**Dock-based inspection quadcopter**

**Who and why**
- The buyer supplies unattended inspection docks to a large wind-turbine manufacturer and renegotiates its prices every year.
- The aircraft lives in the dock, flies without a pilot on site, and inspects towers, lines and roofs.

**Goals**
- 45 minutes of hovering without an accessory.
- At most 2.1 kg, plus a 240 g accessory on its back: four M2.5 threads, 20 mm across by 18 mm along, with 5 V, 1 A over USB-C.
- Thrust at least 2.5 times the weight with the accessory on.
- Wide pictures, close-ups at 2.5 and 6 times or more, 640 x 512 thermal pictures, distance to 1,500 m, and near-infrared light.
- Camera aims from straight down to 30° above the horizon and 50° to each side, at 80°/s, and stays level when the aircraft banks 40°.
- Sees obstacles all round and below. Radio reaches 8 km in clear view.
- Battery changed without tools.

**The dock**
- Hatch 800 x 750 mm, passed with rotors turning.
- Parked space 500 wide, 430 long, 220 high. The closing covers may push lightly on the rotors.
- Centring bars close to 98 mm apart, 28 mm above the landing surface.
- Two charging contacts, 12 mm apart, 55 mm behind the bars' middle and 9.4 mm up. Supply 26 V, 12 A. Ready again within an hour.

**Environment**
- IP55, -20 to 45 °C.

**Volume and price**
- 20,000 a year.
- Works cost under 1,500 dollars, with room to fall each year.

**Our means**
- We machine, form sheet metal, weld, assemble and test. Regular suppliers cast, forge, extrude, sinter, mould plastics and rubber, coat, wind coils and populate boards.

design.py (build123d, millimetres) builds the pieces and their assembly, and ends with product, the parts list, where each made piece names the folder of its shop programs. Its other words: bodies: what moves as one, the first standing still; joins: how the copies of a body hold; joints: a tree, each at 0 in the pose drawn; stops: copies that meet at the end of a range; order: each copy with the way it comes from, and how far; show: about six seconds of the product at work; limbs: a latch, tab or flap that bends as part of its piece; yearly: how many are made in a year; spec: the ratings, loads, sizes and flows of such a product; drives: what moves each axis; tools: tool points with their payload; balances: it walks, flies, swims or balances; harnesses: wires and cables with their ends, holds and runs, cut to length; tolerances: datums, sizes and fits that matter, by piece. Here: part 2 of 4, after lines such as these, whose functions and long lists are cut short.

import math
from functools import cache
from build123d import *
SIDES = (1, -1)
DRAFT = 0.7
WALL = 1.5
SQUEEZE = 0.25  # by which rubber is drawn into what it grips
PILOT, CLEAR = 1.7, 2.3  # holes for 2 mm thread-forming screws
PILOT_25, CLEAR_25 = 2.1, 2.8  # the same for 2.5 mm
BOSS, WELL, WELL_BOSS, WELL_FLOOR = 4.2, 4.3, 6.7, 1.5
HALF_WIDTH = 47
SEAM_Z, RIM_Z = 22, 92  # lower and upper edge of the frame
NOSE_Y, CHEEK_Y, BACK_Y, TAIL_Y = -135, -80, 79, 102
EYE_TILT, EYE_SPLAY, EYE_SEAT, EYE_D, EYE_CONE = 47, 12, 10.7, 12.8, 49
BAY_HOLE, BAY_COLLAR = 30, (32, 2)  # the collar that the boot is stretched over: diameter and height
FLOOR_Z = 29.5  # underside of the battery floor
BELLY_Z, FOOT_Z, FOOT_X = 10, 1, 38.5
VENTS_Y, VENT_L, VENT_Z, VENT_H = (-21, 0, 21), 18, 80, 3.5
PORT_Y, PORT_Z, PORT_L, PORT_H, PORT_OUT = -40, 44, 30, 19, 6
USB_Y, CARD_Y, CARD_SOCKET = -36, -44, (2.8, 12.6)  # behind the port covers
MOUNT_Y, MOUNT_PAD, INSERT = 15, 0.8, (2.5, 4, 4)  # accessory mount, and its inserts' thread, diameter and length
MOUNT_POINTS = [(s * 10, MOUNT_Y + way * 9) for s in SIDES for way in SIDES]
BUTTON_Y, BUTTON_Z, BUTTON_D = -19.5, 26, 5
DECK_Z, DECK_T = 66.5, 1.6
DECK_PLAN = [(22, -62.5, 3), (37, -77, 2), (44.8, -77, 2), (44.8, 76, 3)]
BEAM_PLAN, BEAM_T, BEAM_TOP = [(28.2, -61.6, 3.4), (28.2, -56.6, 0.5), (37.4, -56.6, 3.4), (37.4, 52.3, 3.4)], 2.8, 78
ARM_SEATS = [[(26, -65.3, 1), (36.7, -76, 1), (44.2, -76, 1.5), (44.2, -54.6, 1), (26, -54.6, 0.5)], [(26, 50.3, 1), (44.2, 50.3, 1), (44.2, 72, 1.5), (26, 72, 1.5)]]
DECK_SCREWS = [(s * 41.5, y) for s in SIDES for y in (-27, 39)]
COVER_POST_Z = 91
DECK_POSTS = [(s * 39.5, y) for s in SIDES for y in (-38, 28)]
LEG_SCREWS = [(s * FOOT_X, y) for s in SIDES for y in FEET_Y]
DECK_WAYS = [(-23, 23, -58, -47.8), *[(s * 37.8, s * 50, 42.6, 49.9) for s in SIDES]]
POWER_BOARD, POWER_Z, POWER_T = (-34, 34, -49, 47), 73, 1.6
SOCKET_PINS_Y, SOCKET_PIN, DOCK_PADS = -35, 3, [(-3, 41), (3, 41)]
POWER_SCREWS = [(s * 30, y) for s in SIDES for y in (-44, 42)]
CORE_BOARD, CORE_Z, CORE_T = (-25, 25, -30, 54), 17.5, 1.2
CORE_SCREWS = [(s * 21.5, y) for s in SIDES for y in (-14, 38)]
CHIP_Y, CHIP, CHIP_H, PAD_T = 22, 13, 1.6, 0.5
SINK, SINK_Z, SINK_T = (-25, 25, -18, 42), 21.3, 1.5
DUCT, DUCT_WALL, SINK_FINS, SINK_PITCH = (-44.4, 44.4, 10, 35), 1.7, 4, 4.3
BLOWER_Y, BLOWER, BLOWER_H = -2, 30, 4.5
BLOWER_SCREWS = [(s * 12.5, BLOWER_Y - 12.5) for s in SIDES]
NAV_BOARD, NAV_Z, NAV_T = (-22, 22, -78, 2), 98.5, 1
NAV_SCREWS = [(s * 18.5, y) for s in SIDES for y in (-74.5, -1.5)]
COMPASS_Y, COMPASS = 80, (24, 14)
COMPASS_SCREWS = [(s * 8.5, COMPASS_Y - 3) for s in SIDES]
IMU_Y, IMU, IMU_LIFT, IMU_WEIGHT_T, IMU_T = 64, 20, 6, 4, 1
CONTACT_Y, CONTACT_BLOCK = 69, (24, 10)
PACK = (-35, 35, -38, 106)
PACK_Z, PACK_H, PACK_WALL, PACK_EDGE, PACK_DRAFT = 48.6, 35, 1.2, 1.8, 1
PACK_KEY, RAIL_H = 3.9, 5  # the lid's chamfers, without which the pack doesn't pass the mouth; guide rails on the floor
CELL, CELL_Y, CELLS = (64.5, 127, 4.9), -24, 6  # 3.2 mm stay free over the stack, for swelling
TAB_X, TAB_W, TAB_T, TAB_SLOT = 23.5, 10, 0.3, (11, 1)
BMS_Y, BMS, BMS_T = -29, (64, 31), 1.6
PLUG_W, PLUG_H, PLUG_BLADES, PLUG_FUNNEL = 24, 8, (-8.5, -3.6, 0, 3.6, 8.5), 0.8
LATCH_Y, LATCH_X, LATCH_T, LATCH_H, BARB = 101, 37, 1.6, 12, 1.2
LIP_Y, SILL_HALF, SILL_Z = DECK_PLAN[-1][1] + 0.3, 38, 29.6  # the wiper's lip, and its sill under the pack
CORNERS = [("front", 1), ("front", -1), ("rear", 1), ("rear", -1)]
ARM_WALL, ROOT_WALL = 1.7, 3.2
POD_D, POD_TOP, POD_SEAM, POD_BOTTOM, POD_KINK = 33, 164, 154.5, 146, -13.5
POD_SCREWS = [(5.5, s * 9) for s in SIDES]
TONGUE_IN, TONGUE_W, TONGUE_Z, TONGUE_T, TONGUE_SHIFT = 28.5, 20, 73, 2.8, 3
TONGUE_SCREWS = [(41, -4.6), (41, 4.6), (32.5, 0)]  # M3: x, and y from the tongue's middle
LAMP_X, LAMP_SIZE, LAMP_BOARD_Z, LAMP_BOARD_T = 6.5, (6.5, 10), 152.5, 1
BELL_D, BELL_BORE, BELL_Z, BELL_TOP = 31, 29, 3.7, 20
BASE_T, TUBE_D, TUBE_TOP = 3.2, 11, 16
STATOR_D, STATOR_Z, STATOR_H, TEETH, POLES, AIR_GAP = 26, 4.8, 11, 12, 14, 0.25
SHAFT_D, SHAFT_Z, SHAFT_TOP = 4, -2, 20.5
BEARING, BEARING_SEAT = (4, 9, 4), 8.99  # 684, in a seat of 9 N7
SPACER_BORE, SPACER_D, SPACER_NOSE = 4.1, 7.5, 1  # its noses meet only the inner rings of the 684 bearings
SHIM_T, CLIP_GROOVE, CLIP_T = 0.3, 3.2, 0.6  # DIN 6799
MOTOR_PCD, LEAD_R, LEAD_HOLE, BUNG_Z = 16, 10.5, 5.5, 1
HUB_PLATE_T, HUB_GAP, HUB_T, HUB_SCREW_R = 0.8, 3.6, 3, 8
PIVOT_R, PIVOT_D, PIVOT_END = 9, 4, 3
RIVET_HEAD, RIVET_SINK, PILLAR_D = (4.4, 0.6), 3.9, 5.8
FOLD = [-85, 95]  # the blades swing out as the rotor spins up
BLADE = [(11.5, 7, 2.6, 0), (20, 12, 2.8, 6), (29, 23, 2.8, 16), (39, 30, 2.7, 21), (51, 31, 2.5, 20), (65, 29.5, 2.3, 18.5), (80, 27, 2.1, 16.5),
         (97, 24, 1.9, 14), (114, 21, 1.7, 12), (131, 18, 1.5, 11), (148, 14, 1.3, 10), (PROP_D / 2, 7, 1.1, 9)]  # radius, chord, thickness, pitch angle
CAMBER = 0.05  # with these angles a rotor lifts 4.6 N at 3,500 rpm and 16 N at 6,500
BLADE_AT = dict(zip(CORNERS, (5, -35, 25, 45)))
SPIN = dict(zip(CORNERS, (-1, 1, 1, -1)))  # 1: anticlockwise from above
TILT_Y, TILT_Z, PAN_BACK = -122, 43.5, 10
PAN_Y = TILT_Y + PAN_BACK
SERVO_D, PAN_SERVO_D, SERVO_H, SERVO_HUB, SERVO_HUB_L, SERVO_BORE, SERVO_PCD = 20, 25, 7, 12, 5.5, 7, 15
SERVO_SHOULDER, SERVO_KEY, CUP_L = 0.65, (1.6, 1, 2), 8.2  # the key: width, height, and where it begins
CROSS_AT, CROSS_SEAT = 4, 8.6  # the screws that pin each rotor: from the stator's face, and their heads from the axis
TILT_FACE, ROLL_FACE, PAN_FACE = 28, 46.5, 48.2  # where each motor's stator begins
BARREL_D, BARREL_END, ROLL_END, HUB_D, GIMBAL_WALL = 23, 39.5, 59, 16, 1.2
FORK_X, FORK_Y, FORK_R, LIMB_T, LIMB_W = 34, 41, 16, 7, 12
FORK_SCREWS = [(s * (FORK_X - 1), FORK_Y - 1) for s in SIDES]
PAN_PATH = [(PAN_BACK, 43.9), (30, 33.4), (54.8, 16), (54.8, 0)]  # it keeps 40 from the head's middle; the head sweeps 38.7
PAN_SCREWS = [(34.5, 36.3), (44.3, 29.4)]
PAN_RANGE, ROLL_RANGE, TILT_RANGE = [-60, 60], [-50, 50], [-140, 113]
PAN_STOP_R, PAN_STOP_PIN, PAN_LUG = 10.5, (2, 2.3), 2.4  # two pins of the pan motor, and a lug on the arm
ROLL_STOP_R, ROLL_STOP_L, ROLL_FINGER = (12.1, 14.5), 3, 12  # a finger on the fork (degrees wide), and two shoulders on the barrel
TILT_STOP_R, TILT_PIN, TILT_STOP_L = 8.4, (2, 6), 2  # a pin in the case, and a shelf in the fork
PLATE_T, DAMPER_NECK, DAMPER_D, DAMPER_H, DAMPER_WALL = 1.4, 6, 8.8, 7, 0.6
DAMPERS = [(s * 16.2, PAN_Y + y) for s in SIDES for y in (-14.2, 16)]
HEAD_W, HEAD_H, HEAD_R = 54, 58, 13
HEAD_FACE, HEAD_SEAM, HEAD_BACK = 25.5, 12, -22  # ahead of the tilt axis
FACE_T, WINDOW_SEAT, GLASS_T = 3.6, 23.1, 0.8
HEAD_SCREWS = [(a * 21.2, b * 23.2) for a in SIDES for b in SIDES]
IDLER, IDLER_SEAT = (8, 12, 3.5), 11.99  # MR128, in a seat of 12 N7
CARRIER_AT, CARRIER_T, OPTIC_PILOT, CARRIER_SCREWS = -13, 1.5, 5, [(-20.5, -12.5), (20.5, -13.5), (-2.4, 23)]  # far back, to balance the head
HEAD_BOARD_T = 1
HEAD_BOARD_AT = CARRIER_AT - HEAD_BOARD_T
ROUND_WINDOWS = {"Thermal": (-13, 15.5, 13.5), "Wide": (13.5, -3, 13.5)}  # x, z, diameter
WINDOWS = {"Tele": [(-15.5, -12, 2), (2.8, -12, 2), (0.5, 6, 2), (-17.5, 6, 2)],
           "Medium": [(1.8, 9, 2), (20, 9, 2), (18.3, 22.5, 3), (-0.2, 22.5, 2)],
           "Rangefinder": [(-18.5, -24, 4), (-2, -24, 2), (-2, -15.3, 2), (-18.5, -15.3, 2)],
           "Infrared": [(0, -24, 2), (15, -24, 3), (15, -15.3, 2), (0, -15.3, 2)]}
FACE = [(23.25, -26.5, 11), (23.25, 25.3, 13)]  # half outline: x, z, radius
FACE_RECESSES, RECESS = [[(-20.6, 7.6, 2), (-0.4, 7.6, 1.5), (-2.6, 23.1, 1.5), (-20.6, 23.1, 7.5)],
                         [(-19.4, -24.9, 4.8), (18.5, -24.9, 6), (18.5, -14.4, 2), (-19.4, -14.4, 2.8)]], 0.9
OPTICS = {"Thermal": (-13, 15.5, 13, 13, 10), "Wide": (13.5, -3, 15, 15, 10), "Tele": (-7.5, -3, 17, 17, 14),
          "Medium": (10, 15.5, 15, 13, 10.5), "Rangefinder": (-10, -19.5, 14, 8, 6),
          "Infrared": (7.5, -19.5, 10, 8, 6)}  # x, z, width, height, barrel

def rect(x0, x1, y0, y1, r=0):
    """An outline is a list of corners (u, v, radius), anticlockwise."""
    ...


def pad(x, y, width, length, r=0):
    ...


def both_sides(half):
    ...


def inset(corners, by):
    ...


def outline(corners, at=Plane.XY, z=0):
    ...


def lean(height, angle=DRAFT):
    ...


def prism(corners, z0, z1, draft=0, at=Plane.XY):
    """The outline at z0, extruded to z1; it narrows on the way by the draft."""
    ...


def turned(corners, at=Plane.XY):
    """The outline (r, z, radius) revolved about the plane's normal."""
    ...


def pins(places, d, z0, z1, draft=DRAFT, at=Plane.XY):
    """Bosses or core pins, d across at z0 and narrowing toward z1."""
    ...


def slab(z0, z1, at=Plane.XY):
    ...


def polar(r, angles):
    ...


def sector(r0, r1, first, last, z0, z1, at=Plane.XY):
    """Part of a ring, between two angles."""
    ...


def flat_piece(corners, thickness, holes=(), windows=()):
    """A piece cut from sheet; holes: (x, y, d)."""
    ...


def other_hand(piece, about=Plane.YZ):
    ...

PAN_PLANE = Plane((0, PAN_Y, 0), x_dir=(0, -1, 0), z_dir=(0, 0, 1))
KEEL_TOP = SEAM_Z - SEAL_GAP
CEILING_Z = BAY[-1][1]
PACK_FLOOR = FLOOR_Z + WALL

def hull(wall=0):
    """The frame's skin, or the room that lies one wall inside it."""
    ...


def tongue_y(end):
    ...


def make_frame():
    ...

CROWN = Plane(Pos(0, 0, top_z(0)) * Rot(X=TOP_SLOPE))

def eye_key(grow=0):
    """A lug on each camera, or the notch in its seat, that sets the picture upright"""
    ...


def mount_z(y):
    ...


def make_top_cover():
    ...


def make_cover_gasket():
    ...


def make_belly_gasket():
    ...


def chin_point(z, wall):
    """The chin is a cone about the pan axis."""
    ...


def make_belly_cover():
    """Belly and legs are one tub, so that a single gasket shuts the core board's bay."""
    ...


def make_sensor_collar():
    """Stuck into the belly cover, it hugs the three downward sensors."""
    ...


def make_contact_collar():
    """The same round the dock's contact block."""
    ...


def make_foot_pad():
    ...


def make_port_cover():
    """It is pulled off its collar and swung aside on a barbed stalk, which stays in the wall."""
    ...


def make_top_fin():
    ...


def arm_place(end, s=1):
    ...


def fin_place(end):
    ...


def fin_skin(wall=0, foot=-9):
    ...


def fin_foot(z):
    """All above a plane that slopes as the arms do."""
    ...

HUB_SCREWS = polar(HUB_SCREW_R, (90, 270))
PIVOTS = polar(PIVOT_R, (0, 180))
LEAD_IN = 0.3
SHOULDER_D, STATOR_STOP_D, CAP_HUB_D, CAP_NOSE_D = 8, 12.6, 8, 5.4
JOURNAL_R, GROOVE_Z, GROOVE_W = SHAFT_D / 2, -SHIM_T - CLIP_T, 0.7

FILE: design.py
SHAFT_PROFILE = [(0, SHAFT_Z), (JOURNAL_R - LEAD_IN, SHAFT_Z), (JOURNAL_R, SHAFT_Z + LEAD_IN), (JOURNAL_R, GROOVE_Z), (CLIP_GROOVE / 2, GROOVE_Z),
                 (CLIP_GROOVE / 2, GROOVE_Z + GROOVE_W), (JOURNAL_R, GROOVE_Z + GROOVE_W), (JOURNAL_R, SHAFT_TOP - LEAD_IN),
                 (JOURNAL_R - LEAD_IN, SHAFT_TOP), (0, SHAFT_TOP)]


def make_motor_shaft():
    with BuildPart() as shaft:
        add(turned(SHAFT_PROFILE))
    return shaft.part


SPACER_L = TUBE_TOP - 2 * BEARING[2]
SPACER_END = [(CAP_NOSE_D / 2, 0), (SPACER_D / 2, SPACER_NOSE)]


def make_bearing_spacer():
    """Backs the upper inner ring on the lower one, under which the anvil stands when the shaft is pushed in. The base's bore centres it for the shaft."""
    half = [(SPACER_BORE / 2, 0), *SPACER_END]
    with BuildPart() as spacer:
        add(turned(half + [(r, SPACER_L - z) for r, z in reversed(half)]))
    return spacer.part


HUB_OUTLINE = [(PIVOT_R + 6, 0, 4), (0, HUB_SCREW_R + 5, 3.6), (-PIVOT_R - 6, 0, 4), (0, -HUB_SCREW_R - 5, 3.6)]
HUB_PLATE_HOLES = [(0, 0, SHAFT_D + 0.1), *[(x, y, PIVOT_END + 0.1) for x, y in PIVOTS], *[(x, y, CLEAR_25) for x, y in HUB_SCREWS]]


def make_hub_plate():
    with BuildPart() as plate:
        add(flat_piece(HUB_OUTLINE, HUB_PLATE_T, HUB_PLATE_HOLES))
        add(pins(PIVOTS, RIVET_SINK, 0, HUB_PLATE_T, 45), mode=Mode.SUBTRACT)
    return plate.part


def make_propeller_hub():
    """A bridge on two pillars; z = 0 is the top of the hub plate."""
    with BuildPart() as hub:
        add(prism(HUB_OUTLINE, HUB_GAP, HUB_GAP + HUB_T, 3))
        fillet(hub.edges().group_by(Axis.Z)[-1], 1)
        add(pins(HUB_SCREWS, PILLAR_D, HUB_GAP, 0, 1))
        add(pins(HUB_SCREWS, CLEAR_25, HUB_GAP + HUB_T, 0, -DRAFT) + pins(PIVOTS, PIVOT_END + 0.05, HUB_GAP + HUB_T, HUB_GAP, -DRAFT), mode=Mode.SUBTRACT)
    return hub.part


PIVOT_SHANK = [(PIVOT_END / 2, 0), (PIVOT_D / 2, 0), (PIVOT_D / 2, HUB_GAP), (PIVOT_END / 2, HUB_GAP)]


def make_blade_pivot():
    """A shoulder rivet: set flush in the plate and over the hub, it makes the propeller one unit."""
    top, (head, high) = HUB_GAP + HUB_T, RIVET_HEAD
    with BuildPart() as pivot:
        add(turned([(0, -HUB_PLATE_T), (RIVET_SINK / 2, -HUB_PLATE_T), (PIVOT_END / 2, (RIVET_SINK - PIVOT_END) / 2 - HUB_PLATE_T), *PIVOT_SHANK,
                    (PIVOT_END / 2, top), (head / 2, top), (head / 2, top + high, 0.4), (0, top + high)]))
    return pivot.part


def blade_edges(radius, chord, thick, pitch):
    """Leading and trailing edge of one station, from the pivot; the leading edge runs level."""
    drop, width = chord * math.sin(math.radians(pitch)), chord * math.cos(math.radians(pitch))
    top, sweep = min(0.4 * drop, 3.4) if radius < 39 else 3.4, max(radius - 120, 0) ** 2 / 500
    lead = 0.5 if radius < 25 else 0.42
    return Vector(radius - PIVOT_R, lead * width - sweep, top), Vector(radius - PIVOT_R, (lead - 1) * width - sweep, top - drop)


def blade_arch(radius, chord):
    """The lift of a section's middle control points that gives it its camber."""
    return Vector(0, 0, 9 / 4 * CAMBER * chord * min(max(radius - 20, 0) / 25, 1))


def blade_section(station):
    nose, tail = blade_edges(*station)
    up, arch, land = Vector(0, 0, station[2]), blade_arch(*station[:2]), Vector(0, 0.06, 0.85)  # a blunt trailing edge
    return Wire([Edge.make_bezier(nose, nose + (tail - nose) * 0.02 + up * 0.85, nose + (tail - nose) * 0.45 + up * 1.05 + arch, tail + land),
                 Edge.make_line(tail + land, tail),
                 Edge.make_bezier(tail, nose + (tail - nose) * 0.5 - up * 0.1 + arch, nose + (tail - nose) * 0.02 - up * 0.55, nose)])


def blade_heel():
    """Its straight flank meets the hub's pillar squarely when the blade is folded back."""
    reach = math.hypot(PIVOT_R, HUB_SCREW_R)
    flank = [math.degrees(math.atan2(-HUB_SCREW_R, -PIVOT_R) + math.asin(PILLAR_D / 2 / reach)) - FOLD[0]]
    return [(*polar(3.5, flank)[0], 0), (*polar(reach + 1.5, flank)[0], 0.8), (13, -4.5, 2), (10, -1, 0)]


@cache
def make_anticlockwise_blade():
    half = HUB_GAP / 2 - 0.1
    with BuildPart() as blade:
        add(Pos(Z=-0.5) * Solid.make_loft([blade_section(station) for station in BLADE]))
        add(Rot(Z=180) * turned([(0, -half), (4.9, -half), (5, -0.5), (4.9, half), (0, half)]))
        add(prism(blade_heel(), 0.1 - half, 0.9, 2))
        add(pins([(0, 0)], PIVOT_D + 0.25, -half, half), mode=Mode.SUBTRACT)
    return blade.part


def make_clockwise_blade():
    return other_hand(make_anticlockwise_blade(), Plane.XZ)


AHEAD = Plane.XZ  # its normal points where the camera looks
BOND = 0.05  # glue line round the motors
LUG_D, LUG_T, LUG_DEEP = 5, 1.8, 3.4
SERVO_SCREWS = polar(SERVO_PCD / 2, (30, 150, 210, 330))
ROLL_PLANE = Plane((0, 0, 0), x_dir=(-1, 0, 0), z_dir=(0, 1, 0))
IDLER_FACE, IDLER_FLANGE = TILT_FACE + TILT_STOP_L, 4.5
TILT_PIN_AT, TILT_PIN_SEAT = polar(TILT_STOP_R, [90 + sum(TILT_RANGE) / 2])[0], TILT_PIN[0] - 0.02


def motor_cup(face, end, wall, ribs=()):
    """Half profile of the cup round a stator, or of the room in it."""
    r = BARREL_D / 2
    if wall:
        return [(0, face - 1), (SERVO_D / 2 + BOND, face - 1), (SERVO_D / 2 + BOND, end - wall - 0.6, 0.8), (1, end - wall), (0, end - wall)]
    rings = [point for z in ribs for point in ((r, z - 0.7), (r + 0.5, z - 0.3), (r + 0.5, z + 0.3), (r, z + 0.7))]
    rings += [(r, end - 3.4), (r - 0.3, end - 3), (r, end - 2.6)] if ribs else []  # seam of the end cap
    return [(0, face - 0.7), (1, face - 0.7), (r, face - 0.3), *rings, (r, end - 0.5, 1.6), (1, end), (0, end)]


def rotor_cup(face, wall):
    """The same for the cup that a rotor's hub is bonded and screwed in."""
    floor, mouth = face - CUP_L, face - SERVO_SHOULDER
    if wall:
        return [(0, floor + wall), (1, floor + wall), (SERVO_HUB / 2 + BOND, floor + 0.4 + wall, 0.8), (SERVO_HUB / 2 + BOND, face), (0, face)]
    return [(0, floor), (1, floor), (HUB_D / 2, floor + 0.3, 1.2), (HUB_D / 2, mouth - 0.07), (1, mouth + 0.18), (0, mouth + 0.18)]


def stator_key(place):
    """A rib in the cup clocks the stator, and its end stops it."""
    width, high, start = SERVO_KEY
    return HEAD.inverse() * place * prism(rect(-width / 2, width / 2, start, SERVO_H + 0.5, 0.3), high - SERVO_D / 2, -SERVO_D / 2 - 0.5, -2, Plane.YZ)


def limb(path, wall, way, at):
    """One half of a hollow limb along a path of (u, v, radius): a drafted band with round shoulders."""
    half, sides = LIMB_T / 2 - wall, []
    for line in (path, path[::-1]):
        points = [Vector(u, v) for u, v, _ in line]
        a, b = (points[1] - points[0]).normalized(), (points[-1] - points[-2]).normalized()
        first, last = points[0] + Vector(a.Y, -a.X) * half, points[-1] + Vector(b.Y, -b.X) * half
        sides += [(first.X, first.Y, 0), *inset(line, -half)[1:-1], (last.X, last.Y, 0)]
    band = prism(sides, -way * (0.2 + wall / 4), way * (LIMB_W / 2 - wall), 4, at)
    crest = band.faces().sort_by(Axis(at.origin, at.z_dir * way))[-1]
    ends = [at.from_local_coords((u, v, way * (LIMB_W / 2 - wall))) for u, v, _ in (path[0], path[-1])]
    return band.fillet(2.2 - wall, [e for e in crest.edges() if min((e.center() - end).length for end in ends) > 1])


def fork_skin(way, wall=0):
    path = [(FORK_X, 0, 0), (FORK_X, FORK_Y, FORK_R), (-FORK_X, FORK_Y, FORK_R), (-FORK_X, 0, 0)]
    ribs = [TILT_FACE + 1.2 + 1.8 * k for k in range(3)]
    barrels = [turned(motor_cup(TILT_FACE, BARREL_END, wall, ribs), Plane((0, 0, 0), x_dir=(0, 0, -way), z_dir=(s, 0, 0))) for s in SIDES]
    return [limb(path, wall, way, Plane.XY), *barrels, turned(rotor_cup(ROLL_FACE, wall), Plane((0, 0, 0), x_dir=(0, 0, -way), z_dir=(0, 1, 0)))]


def pan_arm_skin(way, wall=0):
    path = [(*point, r) for point, r in zip(PAN_PATH, (0, 30, 10, 0))]
    roll, pan = Plane((0, 0, 0), x_dir=(-way, 0, 0), z_dir=(0, 1, 0)), Plane((0, PAN_BACK, 0), x_dir=(-way, 0, 0), z_dir=(0, 0, 1))
    return [limb(path, wall, way, Plane.YZ), turned(motor_cup(ROLL_FACE, ROLL_END, wall), roll), turned(rotor_cup(PAN_FACE, wall), pan)]


FORK_CROSS, PAN_CROSS = [(0, ROLL_FACE - CROSS_AT)], [(PAN_BACK, PAN_FACE - CROSS_AT)]


def gimbal_half(skin, way, screws, cross, at, machined=True):
    """Below the plane (-1) the casting with its tapped lugs, above it (1) the cover."""
    deep, hole = (LUG_T, 1.9) if way > 0 else (LUG_DEEP, 1.6)
    with BuildPart() as half:
        add(skin(way))
        add(pins(screws, LUG_D, -way * 0.1, way * deep, 3, at))
        add(pins(cross, 4.2, way * 5.5, way * CROSS_SEAT, 5, at))
        add(slab(0, way * 30, at), mode=Mode.INTERSECT)
        for room in skin(way, GIMBAL_WALL):
            add(room, mode=Mode.SUBTRACT)
        if machined:
            add(pins(screws, hole, -way, way * (deep + 0.1), 0, at) + pins(cross, 1.8, way * 4, way * CROSS_SEAT, 0, at), mode=Mode.SUBTRACT)
    return half.part


def make_fork(machined=True):
    shelf = TILT_STOP_R * math.cos(math.radians(TILT_RANGE[1] - TILT_RANGE[0]) / 2) - TILT_PIN[0] / 2 - 0.02
    with BuildPart() as fork:
        add(gimbal_half(fork_skin, -1, FORK_SCREWS, FORK_CROSS, Plane.XY, machined))
        add(prism(rect(TILT_FACE - 0.1, IDLER_FACE - 0.2, -10, 10), shelf, -BARREL_D / 2, -1.5) & pins([(0, 0)], SERVO_D + 1, 0, BARREL_END, 0, Plane.YZ)[0])
        add([stator_key(SERVO[2]), sector(*ROLL_STOP_R, -ROLL_FINGER, 0, FORK_Y + LIMB_T / 2 - 0.8, ROLL_FACE + ROLL_STOP_L, ROLL_PLANE)])
    return fork.part


def make_fork_cover():
    return gimbal_half(fork_skin, 1, FORK_SCREWS, FORK_CROSS, Plane.XY)


def make_pan_arm(machined=True):
    lug = rect(PAN_BACK - PAN_STOP_R - 1, PAN_BACK - HUB_D / 2 + 1, PAN_FACE - 3.4, PAN_FACE - 0.9, 0.4)
    with BuildPart() as arm:
        add(gimbal_half(pan_arm_skin, -1, PAN_SCREWS, PAN_CROSS, Plane.YZ, machined))
        add([stator_key(SERVO[1]), prism(lug, 0, -PAN_LUG, 2, Plane.YZ)])
        add([sector(BARREL_D / 2 - 0.5, ROLL_STOP_R[1], *angles, ROLL_FACE, ROLL_FACE + ROLL_STOP_L, ROLL_PLANE)
             for angles in ((ROLL_RANGE[1], 90), (-90, ROLL_RANGE[0] - ROLL_FINGER))])
    return arm.part


def make_pan_arm_cover():
    return gimbal_half(pan_arm_skin, 1, PAN_SCREWS, PAN_CROSS, Plane.YZ)


PLATE_Z = CEILING_Z + WALL + DAMPER_H
PLATE_CROWN = TILT_Z + PAN_FACE + SERVO_H - PLATE_Z
PLATE_DAMPERS = [(x, y - PAN_Y) for x, y in DAMPERS]
PLATE_EAR, PLATE_FRONT = DAMPER_NECK / 2 + 1.6, -8.5


def plate_cup(wall=0):
    return pins([(0, 0)], PAN_SERVO_D + 0.5 + 2 * wall, 0, PLATE_CROWN + wall, 2)[0]


def make_gimbal_plate(machined=True):
    """A cup that centres the pan motor, open toward the nose, on four low ears."""
    (x, front), (_, rear) = PLATE_DAMPERS[:2]
    with BuildPart() as plate:
        add(prism(inset(rect(-x, x, front, rear, 0.01), -PLATE_EAR), 0, PLATE_T, 4))
        add(plate_cup(PLATE_T))
        add(plate_cup(), mode=Mode.SUBTRACT)
        add([prism(rect(PLATE_EAR - x + 0.5, x - PLATE_EAR - 0.5, -30, PLATE_FRONT, 2), 0, PLATE_CROWN + 2, -2),
             prism(rect(-3.6, 3.6, -4.5, 11, 3), PLATE_CROWN - 0.1, PLATE_CROWN + 2, -4),  # for the cable
             *pins(PLATE_DAMPERS, DAMPER_NECK, 0, PLATE_T, -4)], mode=Mode.SUBTRACT)
        if machined:
            add(pins(SERVO_SCREWS, 1.8, PLATE_CROWN, PLATE_CROWN + PLATE_T, 0), mode=Mode.SUBTRACT)
    return plate.part


def damper_ball(wall=0):
    """The ball's outline from foot to head, or that of its hollow."""
    waist = DAMPER_NECK / 2 + 0.1 - wall * 1.15
    return [(waist, 0.6), (DAMPER_D / 2 + 0.6 - wall * 1.15, DAMPER_H / 2, 3.1 - wall), (waist, DAMPER_H - 0.6)]


def make_damper():
    """A hollow ball of 35 Shore A, shut at its foot: 1.1 N/mm, so the gimbal bounces at 24 Hz, well below the rotors' 58."""
    neck, land, top, hollow = DAMPER_NECK / 2, DAMPER_NECK / 2 + 0.6, DAMPER_H + PLATE_T, damper_ball(DAMPER_WALL)
    with BuildPart() as damper:
        add(turned([(0, -WALL - 1), (neck, -WALL - 1), (land, -WALL), (neck, -WALL), (neck, 0), (land, 0), (land, 0.4), *damper_ball(),
                    (land, DAMPER_H - 0.4), (land, DAMPER_H), (neck, DAMPER_H), (neck, top), (land, top), (neck, top + 1), (0, top + 1)]))
        add(turned([(0, -WALL - 0.3), (hollow[0][0], -WALL - 0.3), *hollow, (hollow[0][0], top + 1), (0, top + 1)]), mode=Mode.SUBTRACT)
    return damper.part


BOOT_H, BOOT_WALL, BOOT_GRIP = 5.2, 0.55, 0.55
BOOT_R = BAY_COLLAR[0] / 2 - SQUEEZE + BOOT_WALL


def make_gimbal_boot():
    """A thin diaphragm that shuts the hole in the brow and follows the pan motor with 0.5 N/mm. Its beads are stretched over the collar and the motor."""
    inner, bead, lip, collar = BOOT_R - BOOT_WALL, BAY_COLLAR[0] / 2 - BOOT_GRIP, PAN_SERVO_D / 2 - BOOT_GRIP, BAY_COLLAR[1]
    with BuildPart() as boot:
        add(turned([(bead, 0), (BOOT_R + 0.6, 0), (BOOT_R + 0.6, collar - 0.2), (BOOT_R, collar + 0.5), (BOOT_R - 0.1, BOOT_H, 1.2), (lip + 1.35, BOOT_H),
                    (lip + 1.35, BOOT_H + 0.8), (lip, BOOT_H + 0.8), (lip, BOOT_H - BOOT_WALL), (inner - 0.1, BOOT_H - BOOT_WALL, 1.2 - BOOT_WALL),
                    (inner, collar + 0.3), (bead, collar - 0.4)]))
    return boot.part


GRIP_L = 4


def make_cable_grip():
    with BuildPart() as grip:
        add([prism(pad(0, 0, LIMB_T - 2 * GIMBAL_WALL, GRIP_L, 0.5), 0, way * GRIP_L / 2, DRAFT) for way in SIDES])
        add(pins([(0, 0)], 1.7, -GRIP_L, GRIP_L, 0), mode=Mode.SUBTRACT)
    return grip.part


IDLER_X = HEAD_W / 2 - 0.3 - IDLER[2]
IDLER_PROFILE = [(3, IDLER_X), (IDLER[0] / 2 - LEAD_IN, IDLER_X), (IDLER[0] / 2, IDLER_X + LEAD_IN), (IDLER[0] / 2, IDLER_X + IDLER[2]),
                 (4.6, IDLER_X + IDLER[2]), (4.6, IDLER_FACE), (SERVO_D / 2, IDLER_FACE), (SERVO_D / 2, IDLER_FACE + IDLER_FLANGE),
                 (3, IDLER_FACE + IDLER_FLANGE)]


def make_idler_pivot():
    """Of steel, so that it balances the tilt motor about the roll axis."""
    with BuildPart() as pivot:
        add(turned(IDLER_PROFILE))
    return pivot.part


TILT_CROSS = [(CROSS_AT - TILT_FACE, 0)]

def case_skin(wall=0):
    shell = prism(inset(pad(0, 0, HEAD_W, HEAD_H, HEAD_R), wall), HEAD_SEAM, HEAD_BACK + wall, 1.7, AHEAD)
    return shell.fillet(9 - wall, shell.edges().group_by(Axis.Y)[-1])


def screw_scallops(wall=0):
    """Flutes in the case's corners, down which the bezel's screws go."""
    flute = prism(inset(rect(-1.8, 9, -1.8, 1.8, 1.7), -wall), HEAD_SEAM - 2.5 + 3 * wall, HEAD_BACK - 1, -1.5)
    return [AHEAD.location * Pos(x, z) * Rot(Z=math.degrees(math.atan2(math.copysign(1, z), math.copysign(1, x)))) * flute for x, z in HEAD_SCREWS]


def make_camera_case(machined=True):
    with BuildPart() as room:
        add(case_skin(GIMBAL_WALL))
        add(slab(HEAD_BACK, HEAD_BACK + 2 * GIMBAL_WALL, AHEAD), mode=Mode.SUBTRACT)  # a thick back balances the bezel
        add(screw_scallops(GIMBAL_WALL), mode=Mode.SUBTRACT)
        add([prism(rect(s * x, s * 32, -8, 11, 1), CROSS_SEAT, HEAD_BACK, -1.5, AHEAD)
             for s, x in zip(SIDES, (IDLER_X + 0.2, TILT_FACE - SERVO_HUB_L - 0.2))], mode=Mode.SUBTRACT)
        for x, z in CARRIER_SCREWS:
            post = rect(x - 1.7, x + 1.7, z - 1.7, 32, 1.6) if z > 0 else rect(x - math.copysign(1.7, x), math.copysign(32, x), z - 1.7, z + 1.7, 1.6)
            add(prism(post, HEAD_BOARD_AT, HEAD_BACK, -1.2, AHEAD), mode=Mode.SUBTRACT)
    with BuildPart() as case:
        add(case_skin())
        add(screw_scallops(), mode=Mode.SUBTRACT)
        add(room.part, mode=Mode.SUBTRACT)
        if machined:
            add([*pins([(0, 0)], IDLER_SEAT, -HEAD_W, HEAD_W, 0, Plane.YZ),  # for the MR128 bearing and the tilt rotor
                 *pins([TILT_PIN_AT], TILT_PIN_SEAT, IDLER_X - 1, HEAD_W, 0, Plane.YZ),
                 *pins(HEAD_SCREWS, 1.8, HEAD_SEAM, HEAD_SEAM - 3, 0, AHEAD), *pins(TILT_CROSS, 1.8, CROSS_SEAT, 5, 0, AHEAD),
                 *pins(CARRIER_SCREWS, 1.6, HEAD_BOARD_AT, HEAD_BOARD_AT - 5.2, 0, AHEAD)], mode=Mode.SUBTRACT)
    return case.part


def bezel_skin(wall=0):
    levels = [(HEAD_SEAM, pad(0, 0, HEAD_W, HEAD_H, HEAD_R)[1:3]), (19, [(26, -28.4, 11.8), (26, 28, 13.5)]), (HEAD_FACE, FACE)]
    return Solid.make_loft([outline(inset(both_sides(half), wall), AHEAD, d) for d, half in levels])


def window_pockets(grow=0):
    pockets = [prism(inset(shape, -grow), WINDOW_SEAT, HEAD_FACE + 4, -4, AHEAD) for shape in WINDOWS.values()]
    return pockets + [pins([(x, z)], d + 2 * grow, WINDOW_SEAT, HEAD_FACE + 4, -4, AHEAD)[0] for x, z, d in ROUND_WINDOWS.values()]


def make_camera_bezel(machined=True):
    back = HEAD_FACE - FACE_T
    with BuildPart() as room:
        add(bezel_skin(1.4))
        add(slab(HEAD_SEAM - 1, back, AHEAD), mode=Mode.INTERSECT)
        add([prism(rect(x - math.copysign(1.7, x), 2 * x, z - math.copysign(1.7, z), 2 * z, 1.7), HEAD_SEAM - 1, HEAD_FACE, -2, AHEAD) for x, z in HEAD_SCREWS], mode=Mode.SUBTRACT)
    with BuildPart() as bezel:
        add(bezel_skin())
        x, z, d = ROUND_WINDOWS["Wide"]
        add(pins([(x, z)], d + 5.2, HEAD_FACE - 1, HEAD_FACE + 2.5, 6, AHEAD))
        add([room.part, *window_pockets()], mode=Mode.SUBTRACT)
        add([prism(shape, HEAD_FACE - RECESS, HEAD_FACE + 1, -8, AHEAD) for shape in FACE_RECESSES], mode=Mode.SUBTRACT)
        add([prism(inset(shape, 1), WINDOW_SEAT, back - 0.1, -4, AHEAD) for shape in WINDOWS.values()], mode=Mode.SUBTRACT)
        add([pins([(x, z)], d - 2, WINDOW_SEAT, back - 0.1, -4, AHEAD)[0] for x, z, d in ROUND_WINDOWS.values()], mode=Mode.SUBTRACT)
        if machined:
            add(pins(HEAD_SCREWS, 1.6, HEAD_SEAM, HEAD_SEAM + 4.2, 0, AHEAD), mode=Mode.SUBTRACT)
    return bezel.part


CARRIER_EDGE = both_sides([(14, -24.5, 1.5), (23.8, -15.3, 1.5), (23.8, -9.5, 0.8), (21.4, -9, 0.8), (21.4, 15.6, 1.5), (12, 26.2, 1.5)])
CABLE_NOTCH = [(-21.4, 3, 0.8), (-16, 3, 1.5), (-16, -3, 1.5), (-21.4, -3, 0.8)]
CARRIER_OUTLINE = CARRIER_EDGE[:8] + CABLE_NOTCH + CARRIER_EDGE[8:]
CARRIER_HOLES = [(x, z, 1.8) for x, z in CARRIER_SCREWS]
OPTIC_SEATS = {name: [(u, v, 0.6 if v > z else OPTIC_PILOT / 2 - 0.1) for u, v, _ in pad(x, z, OPTIC_PILOT, OPTIC_PILOT)] for name, (x, z, *_) in OPTICS.items()}


def make_optics_carrier():
    """A D-shaped hole centres and clocks each module."""
    return flat_piece(CARRIER_OUTLINE, CARRIER_T, CARRIER_HOLES, OPTIC_SEATS.values())


# ---------------------------------------------------------------- deck, cooling and battery
DECK_TOP = DECK_Z + DECK_T
ARM_FIXINGS = [(s * x, tongue_y(end) + y) for end, s in CORNERS for x, y in TONGUE_SCREWS]
CORE_TOP = CORE_Z + CORE_T
SOCKET_FRONT, SOCKET_FACE, SOCKET_BACK = PACK[2] - 7, PACK[2] - 0.4, SOCKET_PINS_Y + 3.5


def make_deck(machined=True):
    """The arms are screwed to four seats on a ring beam, in which their moments cancel."""
    with BuildPart() as deck:
        add(prism(both_sides(DECK_PLAN), DECK_Z, DECK_TOP, 2))
        add([prism(rect(*way, 2), DECK_Z - 0.1, DECK_TOP + 0.1, -2) for way in DECK_WAYS], mode=Mode.SUBTRACT)
        beam = both_sides(BEAM_PLAN)
        add(prism(beam, DECK_TOP, BEAM_TOP, 1.5) - prism(inset(beam, BEAM_T), DECK_TOP, BEAM_TOP, -1.5))
        seats = [prism(seat, DECK_TOP, TONGUE_Z, 2) for seat in ARM_SEATS]
        add(seats + [seat.mirror(Plane.YZ) for seat in seats])
        add([prism(rect(x - math.copysign(3.5, x), x, y - 2.2, y + 2.2), BEAM_TOP, DECK_TOP, -1.5) for x, y in DECK_POSTS])
        add(pins(POWER_SCREWS, BOSS, POWER_Z, DECK_TOP, -2) + pins(DECK_POSTS, 4.6, COVER_POST_Z, DECK_TOP, -1.5))
        # A collar takes the battery's push off the socket's solder joints
        socket = inset(rect(-PLUG_W / 2, PLUG_W / 2, SOCKET_FRONT, SOCKET_BACK), -0.05)
        add(prism(inset([(x, y, 0.5) for x, y, _ in socket], -2.2), DECK_TOP, POWER_Z - 1.2, 2))
        add([prism(socket, DECK_Z, POWER_Z, -1.5), *pins(POWER_SCREWS, PILOT + 0.15, POWER_Z, POWER_Z - 5, 1),
             *pins(DECK_POSTS, PILOT + 0.15, COVER_POST_Z, COVER_POST_Z - 5.1, 1), *pins(DECK_SCREWS, CLEAR_25 + 0.2, DECK_TOP, DECK_Z, 2)], mode=Mode.SUBTRACT)
        if machined:
            add(pins(ARM_FIXINGS, 3, TONGUE_Z, DECK_Z, 0), mode=Mode.SUBTRACT)
    return deck.part


SINK_LAND_Z = CORE_TOP + CHIP_H + PAD_T - 0.1  # squeezes the thermal pad by a fifth
SINK_LAND, SINK_FOOT = CHIP + 2, 5


def make_heat_sink(stock=0):
    """With the frame's floor it forms the duct that leads the blower's air through the fins to both side outlets."""
    top, rim = SINK_Z + SINK_T, FLOOR_Z - 0.3
    (_, half, front, rear), (_, wing, first, last) = SINK, DUCT
    plan = [(half, front, 3), (half, first - 0.3, 1), (wing + 0.3, first - 0.3, 2.8), (wing + 0.3, last + 0.3, 2.8), (half, last + 0.3, 1), (half, rear, 3)]
    with BuildPart() as sink:
        add(prism(rect(*DUCT, 2.5), top, rim, 2) - prism(inset(rect(*DUCT, 2.5), DUCT_WALL), top, rim, -2))
        add(prism(pad(0, BLOWER_Y, BLOWER + 0.3, BLOWER), top, rim, -2), mode=Mode.SUBTRACT)
        add(prism(both_sides(plan), SINK_Z, top, 4))
        for k in range(SINK_FINS):
            y = (first + last) / 2 + (k - (SINK_FINS - 1) / 2) * SINK_PITCH
            add([prism(rect(s * (11 - 3 * k), s * 36, y - 0.9, y + 0.9, 0.85), top, rim, 3) for s in SIDES])
        add(prism(pad(0, CHIP_Y, SINK_LAND, SINK_LAND, 1.5), SINK_Z, SINK_LAND_Z - stock, 5))
        add(pins(CORE_SCREWS, SINK_FOOT, SINK_Z, CORE_TOP, 4) + pins(BLOWER_SCREWS, SINK_FOOT, SINK_Z, SINK_Z - 2, 4))
        if not stock:
            add(pins(CORE_SCREWS, CLEAR, CORE_TOP, top, 0) + pins(BLOWER_SCREWS, 2, CORE_TOP, top, 0), mode=Mode.SUBTRACT)
    return sink.part


CRADLE, CRADLE_WINDOW = pad(0, 0, IMU, IMU, 3), pad(0, 0, IMU - 7, IMU - 7, 1.5)


def make_inertial_cradle():
    """Open-cell foam of 15 kPa: 0.56 N/mm, or 31 Hz under the weighted board."""
    return flat_piece(CRADLE, IMU_LIFT, windows=[CRADLE_WINDOW])


def make_inertial_weight():
    return flat_piece(pad(0, 0, IMU, IMU), IMU_WEIGHT_T)


def tray_skin(way, wall=0):
    shell = prism(inset(rect(*PACK, 4), wall), 0, way * (PACK_H / 2 - wall), PACK_DRAFT)
    shell = shell.fillet(PACK_EDGE - wall, shell.edges().group_by(Axis.Z)[-1 if way > 0 else 0])
    ridge = PACK[1] + PACK_H / 2 - PACK_KEY - wall * math.sqrt(2)
    return shell & prism([(-ridge - 20, -20, 0), (ridge + 20, -20, 0), (0, ridge, 0)], -120, 120, at=Plane.XZ)


def battery_tray(way):
    """Half of the battery's case; z = 0 is the weld seam."""
    floor = way * (PACK_H / 2 - PACK_WALL)
    with BuildPart() as room:
        add(tray_skin(way, PACK_WALL))
        for y in (BMS_Y - 0.85, BMS_Y + BMS_T + 0.85):  # slots for the protection board
            add([prism(rect(s * (BMS[0] / 2 - 1.5), s * 40, y - 0.55, y + 0.55), way * 3, floor, -DRAFT) for s in SIDES], mode=Mode.SUBTRACT)
        add([prism(pad(s * 24, BMS_Y + BMS_T / 2, 1.1, 4), way * BMS[1] / 2, floor, -DRAFT) for s in SIDES], mode=Mode.SUBTRACT)
    with BuildPart() as tray:
        add(tray_skin(way))
        add([prism(pad(0, 0, 30, 2.4, 0.6), -PACK[3] + 0.5, -PACK[3] - 2, 3, Plane.XZ) & slab(0, way * 2)])  # grip
        add(room.part, mode=Mode.SUBTRACT)
        add(prism(pad(0, LATCH_Y, 80, 3.1), 0, way * (LATCH_H / 2 - 2), DRAFT), mode=Mode.SUBTRACT)
        if way > 0:
            add(prism(pad(0, PACK[2], PLUG_W + 0.3, 6), 0, PLUG_H + 0.1, DRAFT), mode=Mode.SUBTRACT)
        else:  # ribs that centre the cells and the lid
            inside = PACK[1] - PACK_WALL
            for s, y in [(s, y) for s in SIDES for y in (-5, 37, 79)]:
                add(prism(rect(s * (inside - 1.1), s * (inside + 0.1), y - 0.45, y + 0.45), 0, floor - 0.1, -0.6))
                add(prism(rect(s * (inside - 1.1), s * (inside - 0.1), y - 0.45, y + 0.45), 0, 1.5, 1))
    return tray.part


def make_battery_tray():
    return battery_tray(-1)


def make_battery_lid():
    return battery_tray(1)


CUSHION = (56, 116, 4.2)  # open-cell; it gives 2.4 more, for 8% of swelling


def make_cell_cushion():
    with BuildPart() as cushion:
        with BuildSketch():
            RectangleRounded(*CUSHION[:2], 3)
        extrude(amount=CUSHION[2])
    return cushion.part


WIPER_Y, WIPER_HALF = BACK_Y - 5.5, 41.8
LIP_W, LIP_SQUEEZE, LIP_CLEAR = 0.5, 0.4, 0.8  # the lip's flat, how far it is drawn into the pack, and the room beside it
POCKET_RIM = 1


def pack_section(play):
    """The whole section of the pack: lower radii, draft to the seam, and chamfers."""
    half, low, high = PACK[1], PACK_Z - PACK_H / 2, PACK_Z + PACK_H / 2
    set_in = lean(PACK_H / 2 - PACK_KEY, PACK_DRAFT)
    return inset(both_sides([(half - lean(PACK_H / 2, PACK_DRAFT), low, PACK_EDGE), (half, PACK_Z, 0),
                             (half - set_in, high - PACK_KEY + set_in, 0), (half - PACK_KEY, high, 0)]), -play)


def latch_pockets(grow=0):
    return [prism(inset(pad(s * PACK[1], PACK_Z, 10.6, LATCH_H + 1, 1), -grow), grow - WIPER_Y - 1.4, -WIPER_Y - 12, -1, Plane.XZ) for s in SIDES]


def wiper_relief():
    """The lip passes behind the deck's edge. Ahead of it only the rims of the latch pockets touch the pack."""
    return prism(rect(-PACK[1] - LIP_CLEAR, PACK[1] + LIP_CLEAR, 0, LIP_Y), SILL_Z - 1, DECK_Z + 1) - latch_pockets(POCKET_RIM)


def make_battery_wiper():
    """A rubber ring inside the battery's mouth; its lip hugs the pack all round, and steps forward round a pocket for each latch."""
    outside = both_sides([(SILL_HALF, SILL_Z, 0.5), (SILL_HALF, PACK_FLOOR, 0), (WIPER_HALF, PACK_FLOOR, 1), (WIPER_HALF, DECK_Z + 2.5, 1)])
    lead_in = LIP_Y + LIP_W
    window = [(-LIP_SQUEEZE, WIPER_Y - 1), (-LIP_SQUEEZE, lead_in), (LIP_CLEAR, lead_in + LIP_SQUEEZE + LIP_CLEAR), (LIP_CLEAR, WIPER_Y + 12)]
    with BuildPart() as wiper:
        add(prism(outside, -WIPER_Y, -WIPER_Y - 12, 1, Plane.XZ))
        add(hull(WALL), mode=Mode.INTERSECT)
        add(Solid.make_loft([outline(pack_section(play), Plane.XZ, -y) for play, y in window], ruled=True), mode=Mode.SUBTRACT)
        add([prism(rect(-50, 50, 0, DECK_PLAN[-1][1]), DECK_Z, DECK_Z + 4), prism(rect(-50, 50, 0, LIP_Y), PACK_FLOOR, SILL_Z - 1),
             wiper_relief(), *latch_pockets()], mode=Mode.SUBTRACT)
    return wiper.part


def make_battery_latch():
    """A sprung lever with a thumb pad; its barb catches behind the frame's rear wall."""
    x, face, catch = LATCH_X, LATCH_X + LATCH_T, BACK_Y - 0.7
    lever = [(x, catch - 3, 0), (face - 0.6, catch - 3, 0), (face + BARB, catch - 0.6, 0), (face + BARB, catch, 0), (face, catch, 0),
             (face, LATCH_Y + 2.5, 1), (PACK[1], LATCH_Y + 2.5, 0), (PACK[1], LATCH_Y - 2, 0), (x, LATCH_Y - 2, 0.8)]
    with BuildPart() as latch:
        add([prism(lever, 0, way * LATCH_H / 2, DRAFT) for way in SIDES])
        add([prism(rect(PACK[1] - 2, PACK[1] + 1, LATCH_Y - 1.5, LATCH_Y + 1.5), 0, way * (LATCH_H / 2 - 2), DRAFT) for way in SIDES])
        add([prism(rect(x + 0.2, face + 2.6, BACK_Y + 3.5, LATCH_Y - 10.5, 1.6), 0, way * 11, 1.5) for way in SIDES])
    return latch.part


# ---------------------------------------------------------------- bare circuit boards
def board(corners, thickness, holes=(), hole=2.2):
    return flat_piece(corners, thickness, [(x, y, hole) for x, y in holes])


BOARDS = {"power": (rect(*POWER_BOARD, 3), POWER_T, POWER_SCREWS),
          "core": (rect(*CORE_BOARD, 2), CORE_T, CORE_SCREWS),
          "positioning": (rect(*NAV_BOARD, 3), NAV_T, NAV_SCREWS),
          "compass": (pad(0, COMPASS_Y, *COMPASS, 2), NAV_T, COMPASS_SCREWS),
          "inertial": (pad(0, 0, IMU, IMU, 2), IMU_T),
          "protection": (pad(0, 0, *BMS, 2), BMS_T),
          "head": (CARRIER_OUTLINE, HEAD_BOARD_T, CARRIER_SCREWS, 1.8),
          "lamp": ([(2, -12, 1), (7.6, -12, 1), (13.2, -4, 2), (13.2, 4, 2), (7.6, 12, 1), (2, 12, 1)], LAMP_BOARD_T, POD_SCREWS)}


def make_power_board():
    with BuildPart() as laminate:
        add(board(*BOARDS["power"]))
        add(pins([(s * PLUG_BLADES[-1], SOCKET_PINS_Y) for s in SIDES], SOCKET_PIN, 0, POWER_T, 0), mode=Mode.SUBTRACT)
    return laminate.part


def make_core_board():
    return board(*BOARDS["core"])


def make_positioning_board():
    return board(*BOARDS["positioning"])


def make_inertial_board():
    return board(*BOARDS["inertial"])


def make_compass_board():
    return board(*BOARDS["compass"])


CELL_Z = [PACK_Z - PACK_H / 2 + PACK_WALL + CELL[2] * (k + 0.5) for k in range(CELLS)]
TAB_ROWS = [z - PACK_Z + (TAB_SLOT[1] - TAB_T) / 2 for z in CELL_Z]


def make_protection_board():
    """The cells' tabs pass through plated slots, and are soldered on the open face."""
    with BuildPart() as laminate:
        add(board(*BOARDS["protection"]))
        with BuildSketch():
            with Locations(*[(s * TAB_X, y) for s in SIDES for y in TAB_ROWS]):
                SlotOverall(*TAB_SLOT)
        extrude(amount=BMS_T, mode=Mode.SUBTRACT)
    return laminate.part


def make_head_board():
    return board(*BOARDS["head"])


def make_lamp_board():
    return board(*BOARDS["lamp"])


# ---------------------------------------------------------------- bought parts
def unit(solids, holes=()):
    with BuildPart() as part:
        add(list(solids))
        if holes:
            add(list(holes), mode=Mode.SUBTRACT)
    return part.part


def ring(bore, d, z0, z1):
    return turned([(bore / 2, z0), (d / 2, z0), (d / 2, z1), (bore / 2, z1)])


def make_screw(d, length, head_d, head_h, crown, point):
    with BuildPart() as screw:
        add(turned([(0, -length), (d / 2 - point / 2, -length), (d / 2, point - length), (d / 2, 0), (head_d / 2, 0), (head_d / 2, head_h, crown), (0, head_h)]))
        with BuildSketch(Plane.XY.offset(head_h)):
            RegularPolygon(0.36 * d, 6)
        extrude(amount=-0.55 * head_h, mode=Mode.SUBTRACT)
    return screw.part


@cache
def tapping_screw(d, length):
    return make_screw(d, length, 1.9 * d, 0.83 * d, 0.35 * d, 0.8 * d)


@cache
def cap_screw(d, length):  # ISO 4762
    return make_screw(d, length, 1.89 * d, d, 0.15, 0.2)


@cache
def button_screw(d, length):  # ISO 7380
    return make_screw(d, length, 1.88 * d, 0.56 * d, 1.2, 0.3)


def make_e_clip():  # DIN 6799
    return unit([ring(CLIP_GROOVE, 7, 0, CLIP_T)], [prism(rect(0, 4, -1.4, 1.4), 0, CLIP_T)])


def make_stator_core():
    with BuildPart() as core:
        with BuildSketch(Plane.XY.offset(STATOR_Z)):
            Circle(STATOR_D / 2)
            Circle(STATOR_D / 2 - 0.9, mode=Mode.SUBTRACT)
            with PolarLocations(STATOR_D / 2, TEETH, 180 / TEETH):
                Rectangle(3, 1.5, mode=Mode.SUBTRACT)
            with PolarLocations(9.6, TEETH):
                Rectangle(5.8, 1.8)
            Circle(7.2)
            Circle(TUBE_D / 2, mode=Mode.SUBTRACT)
        extrude(amount=STATOR_H)
    return core.part


def make_stator_winding():
    middle = STATOR_Z + STATOR_H / 2
    coil = prism(pad(0, middle, 3.7, STATOR_H + 1.6, 1.4), 7.4, 11.8, -5, Plane.YZ) - prism(pad(0, middle, 1.8, STATOR_H), 7, 12, at=Plane.YZ)
    return unit([ring(15.4, 17, STATOR_Z - 1.2, STATOR_Z - 0.5), *[Rot(Z=360 * k / TEETH) * coil for k in range(TEETH)]])


def make_magnet_ring():
    with BuildPart() as magnets:
        with BuildSketch(Plane.XY.offset(STATOR_Z)):
            Circle(BELL_BORE / 2 - 0.02)
            Circle(STATOR_D / 2 + AIR_GAP, mode=Mode.SUBTRACT)
            with PolarLocations(STATOR_D / 2, POLES):
                Rectangle(2.2, 1.2, mode=Mode.SUBTRACT)
        extrude(amount=STATOR_H)
    return magnets.part


def make_lead_bung():
    """Moulded on the stator's three leads, it shuts their hole in the motor base."""
    return unit([Pos(X=-LEAD_R) * ring(0, LEAD_HOLE + 2 * SQUEEZE, BUNG_Z, STATOR_Z - 1.2)])


def servo_can(d):
    r = SERVO_BORE / 2 + 1
    return turned([(r, 0), (d / 2, 0), (d / 2, SERVO_H, 0.6), (r, SERVO_H, 1.8)])


def make_gimbal_stator():
    width, high, start = SERVO_KEY
    return unit([servo_can(SERVO_D)], [prism(rect(-SERVO_D, high + 0.1 - SERVO_D / 2, -width / 2 - 0.06, width / 2 + 0.06), start - 0.04, SERVO_H)])


def make_pan_stator():
    d, length = PAN_STOP_PIN
    aside = [math.degrees(math.asin((d / 2 + lug) / PAN_STOP_R)) for lug in (PAN_LUG, 0)]
    stops = polar(PAN_STOP_R, (PAN_RANGE[0] - 90 - aside[0], PAN_RANGE[1] - 90 + aside[1]))
    return unit([servo_can(PAN_SERVO_D), *pins(stops, d, 0, -length, 0)], pins(SERVO_SCREWS, 1.6, SERVO_H, SERVO_H - 3.5, 0))


def make_gimbal_rotor():
    """Its hub has a shoulder, two tapped cross holes, and a notch for the cable."""
    r, hub = SERVO_BORE / 2, SERVO_HUB / 2 - 0.03
    return unit([turned([(r, -SERVO_HUB_L, 0.6), (hub, -SERVO_HUB_L, LEAD_IN), (hub, -SERVO_SHOULDER), (hub + 1, -SERVO_SHOULDER), (hub + 1, -0.05),
                         (r + 0.97, -0.05), (r + 0.97, SERVO_H - 2), (r, SERVO_H - 2, 0.8)])],
                [*pins([(0, -CROSS_AT)], 1.6, -hub, hub, 0, Plane.XZ), prism(pad(0, -SERVO_HUB_L, 5, 4.4, 1.5), 0, -hub, at=Plane.YZ)])


def make_antenna():
    return unit([fin_skin(1.14) & fin_foot(-5.5)])


def make_fisheye_camera():
    r = EYE_D / 2 - 0.04
    return unit([turned([(0, -8), (3.8, -8), (3.8, -1.6), (r - lean(1.6, EYE_CONE), -1.6), (r, 0), (r - 0.4, 0.7), (4.3, 0.7), (4.3, 0.2), (0, 0.2)]), eye_key()])


def make_fisheye_lens():
    return unit([Pos(Z=-3.2) * Solid.make_sphere(5.4) & slab(0.2, 3)])


def make_optic(name):
    x, z, width, height, barrel = OPTICS[name]
    foot = CARRIER_AT + CARRIER_T
    return unit([prism(pad(x, z, width, height, 0.37 * height), foot, 0, at=AHEAD), *pins([(x, z)], 0.7 * barrel, 0, 20, 0, AHEAD),
                 *pins([(x, z)], barrel, 20, WINDOW_SEAT - 0.3, 0, AHEAD),
                 prism(inset(OPTIC_SEATS[name], 0.05), foot, CARRIER_AT, at=AHEAD)], pins([(x, z)], barrel - 1.6, WINDOW_SEAT, WINDOW_SEAT - 1.4, 50, AHEAD))


def make_window(name):
    if name in WINDOWS:
        return unit([prism(inset(WINDOWS[name], 0.1), WINDOW_SEAT, WINDOW_SEAT + GLASS_T, at=AHEAD)])
    x, z, d = ROUND_WINDOWS[name]
    return unit(pins([(x, z)], d - 0.2, WINDOW_SEAT, WINDOW_SEAT + GLASS_T, 0, AHEAD))


def make_cell():
    width, length, thick = CELL
    tabs = [prism(rect(s * TAB_X - TAB_W / 2, s * TAB_X + TAB_W / 2, BMS_Y - 1.2, CELL_Y + 1), -TAB_T / 2, TAB_T / 2) for s in SIDES]
    return unit([prism(pad(0, 0, width, thick, 1.5), -CELL_Y, -CELL_Y - length, at=Plane.XZ), *tabs])


PLUG_SECTIONS = [pad(x, PACK_Z + PLUG_H / 2, 0.8, PLUG_H - 3) for x in PLUG_BLADES]


def make_battery_plug():
    """Each slot has a funnel, which catches a blade that is 0.8 off."""
    slots = [prism(inset(blade, -0.03), -PACK[2], -PACK[2] - 6.3, at=Plane.XZ) for blade in PLUG_SECTIONS]
    funnels = [prism(inset(blade, -PLUG_FUNNEL), -PACK[2], -PACK[2] - 2 * PLUG_FUNNEL, 27, Plane.XZ) for blade in PLUG_SECTIONS]
    return unit([prism(rect(-PLUG_W / 2, PLUG_W / 2, PACK[2], BMS_Y), PACK_Z, PACK_Z + PLUG_H)], slots + funnels)


def make_battery_socket():
    side = [(SOCKET_FRONT, PACK_Z, 1), (SOCKET_FACE, PACK_Z, 0), (SOCKET_FACE, DECK_Z, 0), (SOCKET_BACK, DECK_Z, 0.5), (SOCKET_BACK, POWER_Z, 0), (SOCKET_FRONT, POWER_Z, 0)]
    blades = [prism(blade, -y0, -y1, point, Plane.XZ) for blade in PLUG_SECTIONS for y0, y1, point in ((SOCKET_FACE, PACK[2] + 5, 0), (PACK[2] + 5, PACK[2] + 6, 15))]
    return unit([prism(side, -PLUG_W / 2, PLUG_W / 2, at=Plane.YZ), *blades])


def make_blower():
    vanes = [Rot(Z=24 * k) * prism(rect(4, 10.5, 1, 1.5), 0.8, BLOWER_H - 0.8) for k in range(15)]
    housing = unit([prism(pad(0, 0, BLOWER, BLOWER, 2.5), 0, BLOWER_H)],
                   [ring(0, 23, 0.8, BLOWER_H), prism(rect(-11, 11, 0, BLOWER), 0.8, BLOWER_H - 0.6),
                    *pins([(x, y - BLOWER_Y) for x, y in BLOWER_SCREWS], 2.2, 0, BLOWER_H, 0)])
    return unit([housing, ring(0, 10, 0.8, BLOWER_H - 0.4), *vanes])


def make_card_socket():  # for a microSD card, 15 x 11 x 1
    return unit([prism(inset(pad(0, 0, *CARD_SOCKET[::-1], 0.6), 0.01), -14, 2.5)], [prism(pad(0, 0, 11.2, 1.1), -12, 2.5)])


def make_pod_mesh():
    low, high = (POD_D / 2 - ARM_WALL, POD_SEAM), (BELL_D / 2 + 0.2 - ARM_WALL, POD_TOP - 1.2 * ARM_WALL)
    return unit([turned([(low[0] - 0.25, low[1]), low, high, (high[0] - 0.25, high[1])]) & prism(rect(0, POD_D, -4, 4), POD_SEAM, POD_SEAM + 7.2)])


def make_usb_socket():  # USB-C mouth, 8.4 x 2.6
    return unit([prism(pad(0, 0, 3.78, 9.58, 1.6), -7, 2)], [prism(pad(0, 0, 2.6, 8.4, 1.25), -4.2, 2)]) + prism(pad(0, 0, 0.7, 6.6), -4.2, 0.5)


def make_inlet_mesh():
    low, high = chin_point(BELLY_Z + WALL + 0.1, WALL + BOND), chin_point(KEEL_TOP - 0.9, WALL + BOND)
    return unit([turned([low, (low[0], low[1] + 0.3), (high[0], high[1] + 0.3), high], PAN_PLANE) & prism(rect(-24, 24, PAN_Y, 0), 0, SEAM_Z)])


def make_contact_block():
    return unit([prism(pad(0, 0, *CONTACT_BLOCK, 2), BELLY_Z, FLOOR_Z)])


# ---------------------------------------------------------------- where the copies stand
FLIP = Rot(X=180)
ARM = [arm_place(end, s) for end, s in CORNERS]
MOTOR = [arm * Pos(Z=POD_TOP) for arm in ARM]
ROTOR = [Pos(motor.position) * Rot(Z=BLADE_AT[corner]) for motor, corner in zip(MOTOR, CORNERS)]
HUB = [rotor * Pos(Z=BELL_TOP + HUB_PLATE_T) for rotor in ROTOR]
FIN = [arm * fin_place(end) for arm, (end, s) in zip(ARM, CORNERS)]
BEARINGS_Z = (0, TUBE_TOP - BEARING[2])
HEAD = Pos(0, TILT_Y, TILT_Z)
FACING = HEAD * AHEAD.location
SERVO = [HEAD * Pos(0, PAN_BACK, PAN_FACE), HEAD * Pos(Y=ROLL_FACE) * Rot(X=-90), HEAD * Pos(X=-TILT_FACE) * Rot(Y=-90)]
ELBOW, WRIST = (Vector(0, *point) for point in PAN_PATH[1:3])
SERVO_ROTOR = [place * Rot(Z=turn) for place, turn in zip(SERVO, (-90, 0, 0))]
CROSS = [HEAD * at.location * Pos(*place[0], way * CROSS_SEAT) * Rot(X=90 - 90 * way)
         for place, at, ways in ((PAN_CROSS, Plane.YZ, SIDES), (FORK_CROSS, Plane.XY, SIDES), (TILT_CROSS, AHEAD, [1])) for way in ways]
GRIP = [Pos(0, -83, CEILING_Z + WALL + GRIP_L / 2) * Rot(X=90),
        HEAD * Plane((ELBOW + WRIST) / 2, x_dir=(1, 0, 0), z_dir=WRIST - ELBOW).location * Rot(Z=90), HEAD * Pos(-FORK_X, 22) * Rot(X=90)]
PORT = [Pos(s * HALF_WIDTH, PORT_Y, PORT_Z) * Rot(Y=90 * s) for s in SIDES]

def inside_walls(y, z):
    return [Pos(s * (HALF_WIDTH - WALL - lean(RIM_Z + 1 - z)), y, z) * Rot(Y=s * (DRAFT - 90)) for s in SIDES]


def blade_places(spin):
    return [hub * Rot(Z=turn) * Pos(PIVOT_R, 0, HUB_GAP / 2) for hub, corner in zip(HUB, CORNERS) if SPIN[corner] == spin for turn in (0, 180)]


def from_above(places, z, frame=Pos()):
    return [frame * Pos(x, y, z) for x, y in places]


def from_below(places, z, frame=Pos()):
    return [frame * Pos(x, y, z) * FLIP for x, y in places]


def copies(piece, places):
    return [place * piece for place in places]


if __name__ == "__main__":
    assembly = Compound(children=[
        Pos() * make_frame(),  # Frame-1
        Pos() * make_deck(),  # Deck-1
        Pos() * make_top_cover(),  # Top cover-1
        Pos() * make_cover_gasket(),  # Cover gasket-1
        Pos() * make_belly_cover(),  # Belly cover-1
        Pos() * make_belly_gasket(),  # Belly gasket-1
        *copies(make_foot_pad(), from_above(LEG_SCREWS, 0)),  # Foot pad
        *copies(make_port_cover(), PORT),  # Port cover
        *copies(make_usb_socket(), [port * Pos(Y=USB_Y - PORT_Y) for port in PORT]),  # USB socket
        PORT[0] * Pos(Y=CARD_Y - PORT_Y) * make_card_socket(),  # Card socket-1
        *copies(unit([ring(*INSERT[:2], -INSERT[2], 0)]), [Pos(x, y, mount_z(y)) for x, y in MOUNT_POINTS]),  # Mount insert
        Pos(-HALF_WIDTH, BUTTON_Y, BUTTON_Z) * Rot(Y=-90) * unit([ring(0, BUTTON_D + 0.1, -7, 0), ring(0, 7, 0, 0.8), ring(0, 4.6, 0.8, 1.6)]),  # Power button-1
        *copies(unit([prism(pad(0, 0, VENT_H + 4, 64, 1), 0, 0.3)]), inside_walls(0, VENT_Z)),  # Vent membrane
        *copies(unit([prism(pad(0, 0, 16.5, 56, 1), 0, 0.25)]), inside_walls(7, 42)),  # Outlet mesh
        Pos() * make_inlet_mesh(),  # Inlet mesh-1
        Pos(Z=BELLY_Z + WALL) * make_sensor_collar(),  # Sensor collar-1
        Pos(Z=BELLY_Z + WALL) * make_contact_collar(),  # Contact collar-1
        Pos() * make_battery_wiper(),  # Battery wiper-1
        CROWN.location * make_top_fin(),  # Top fin-1
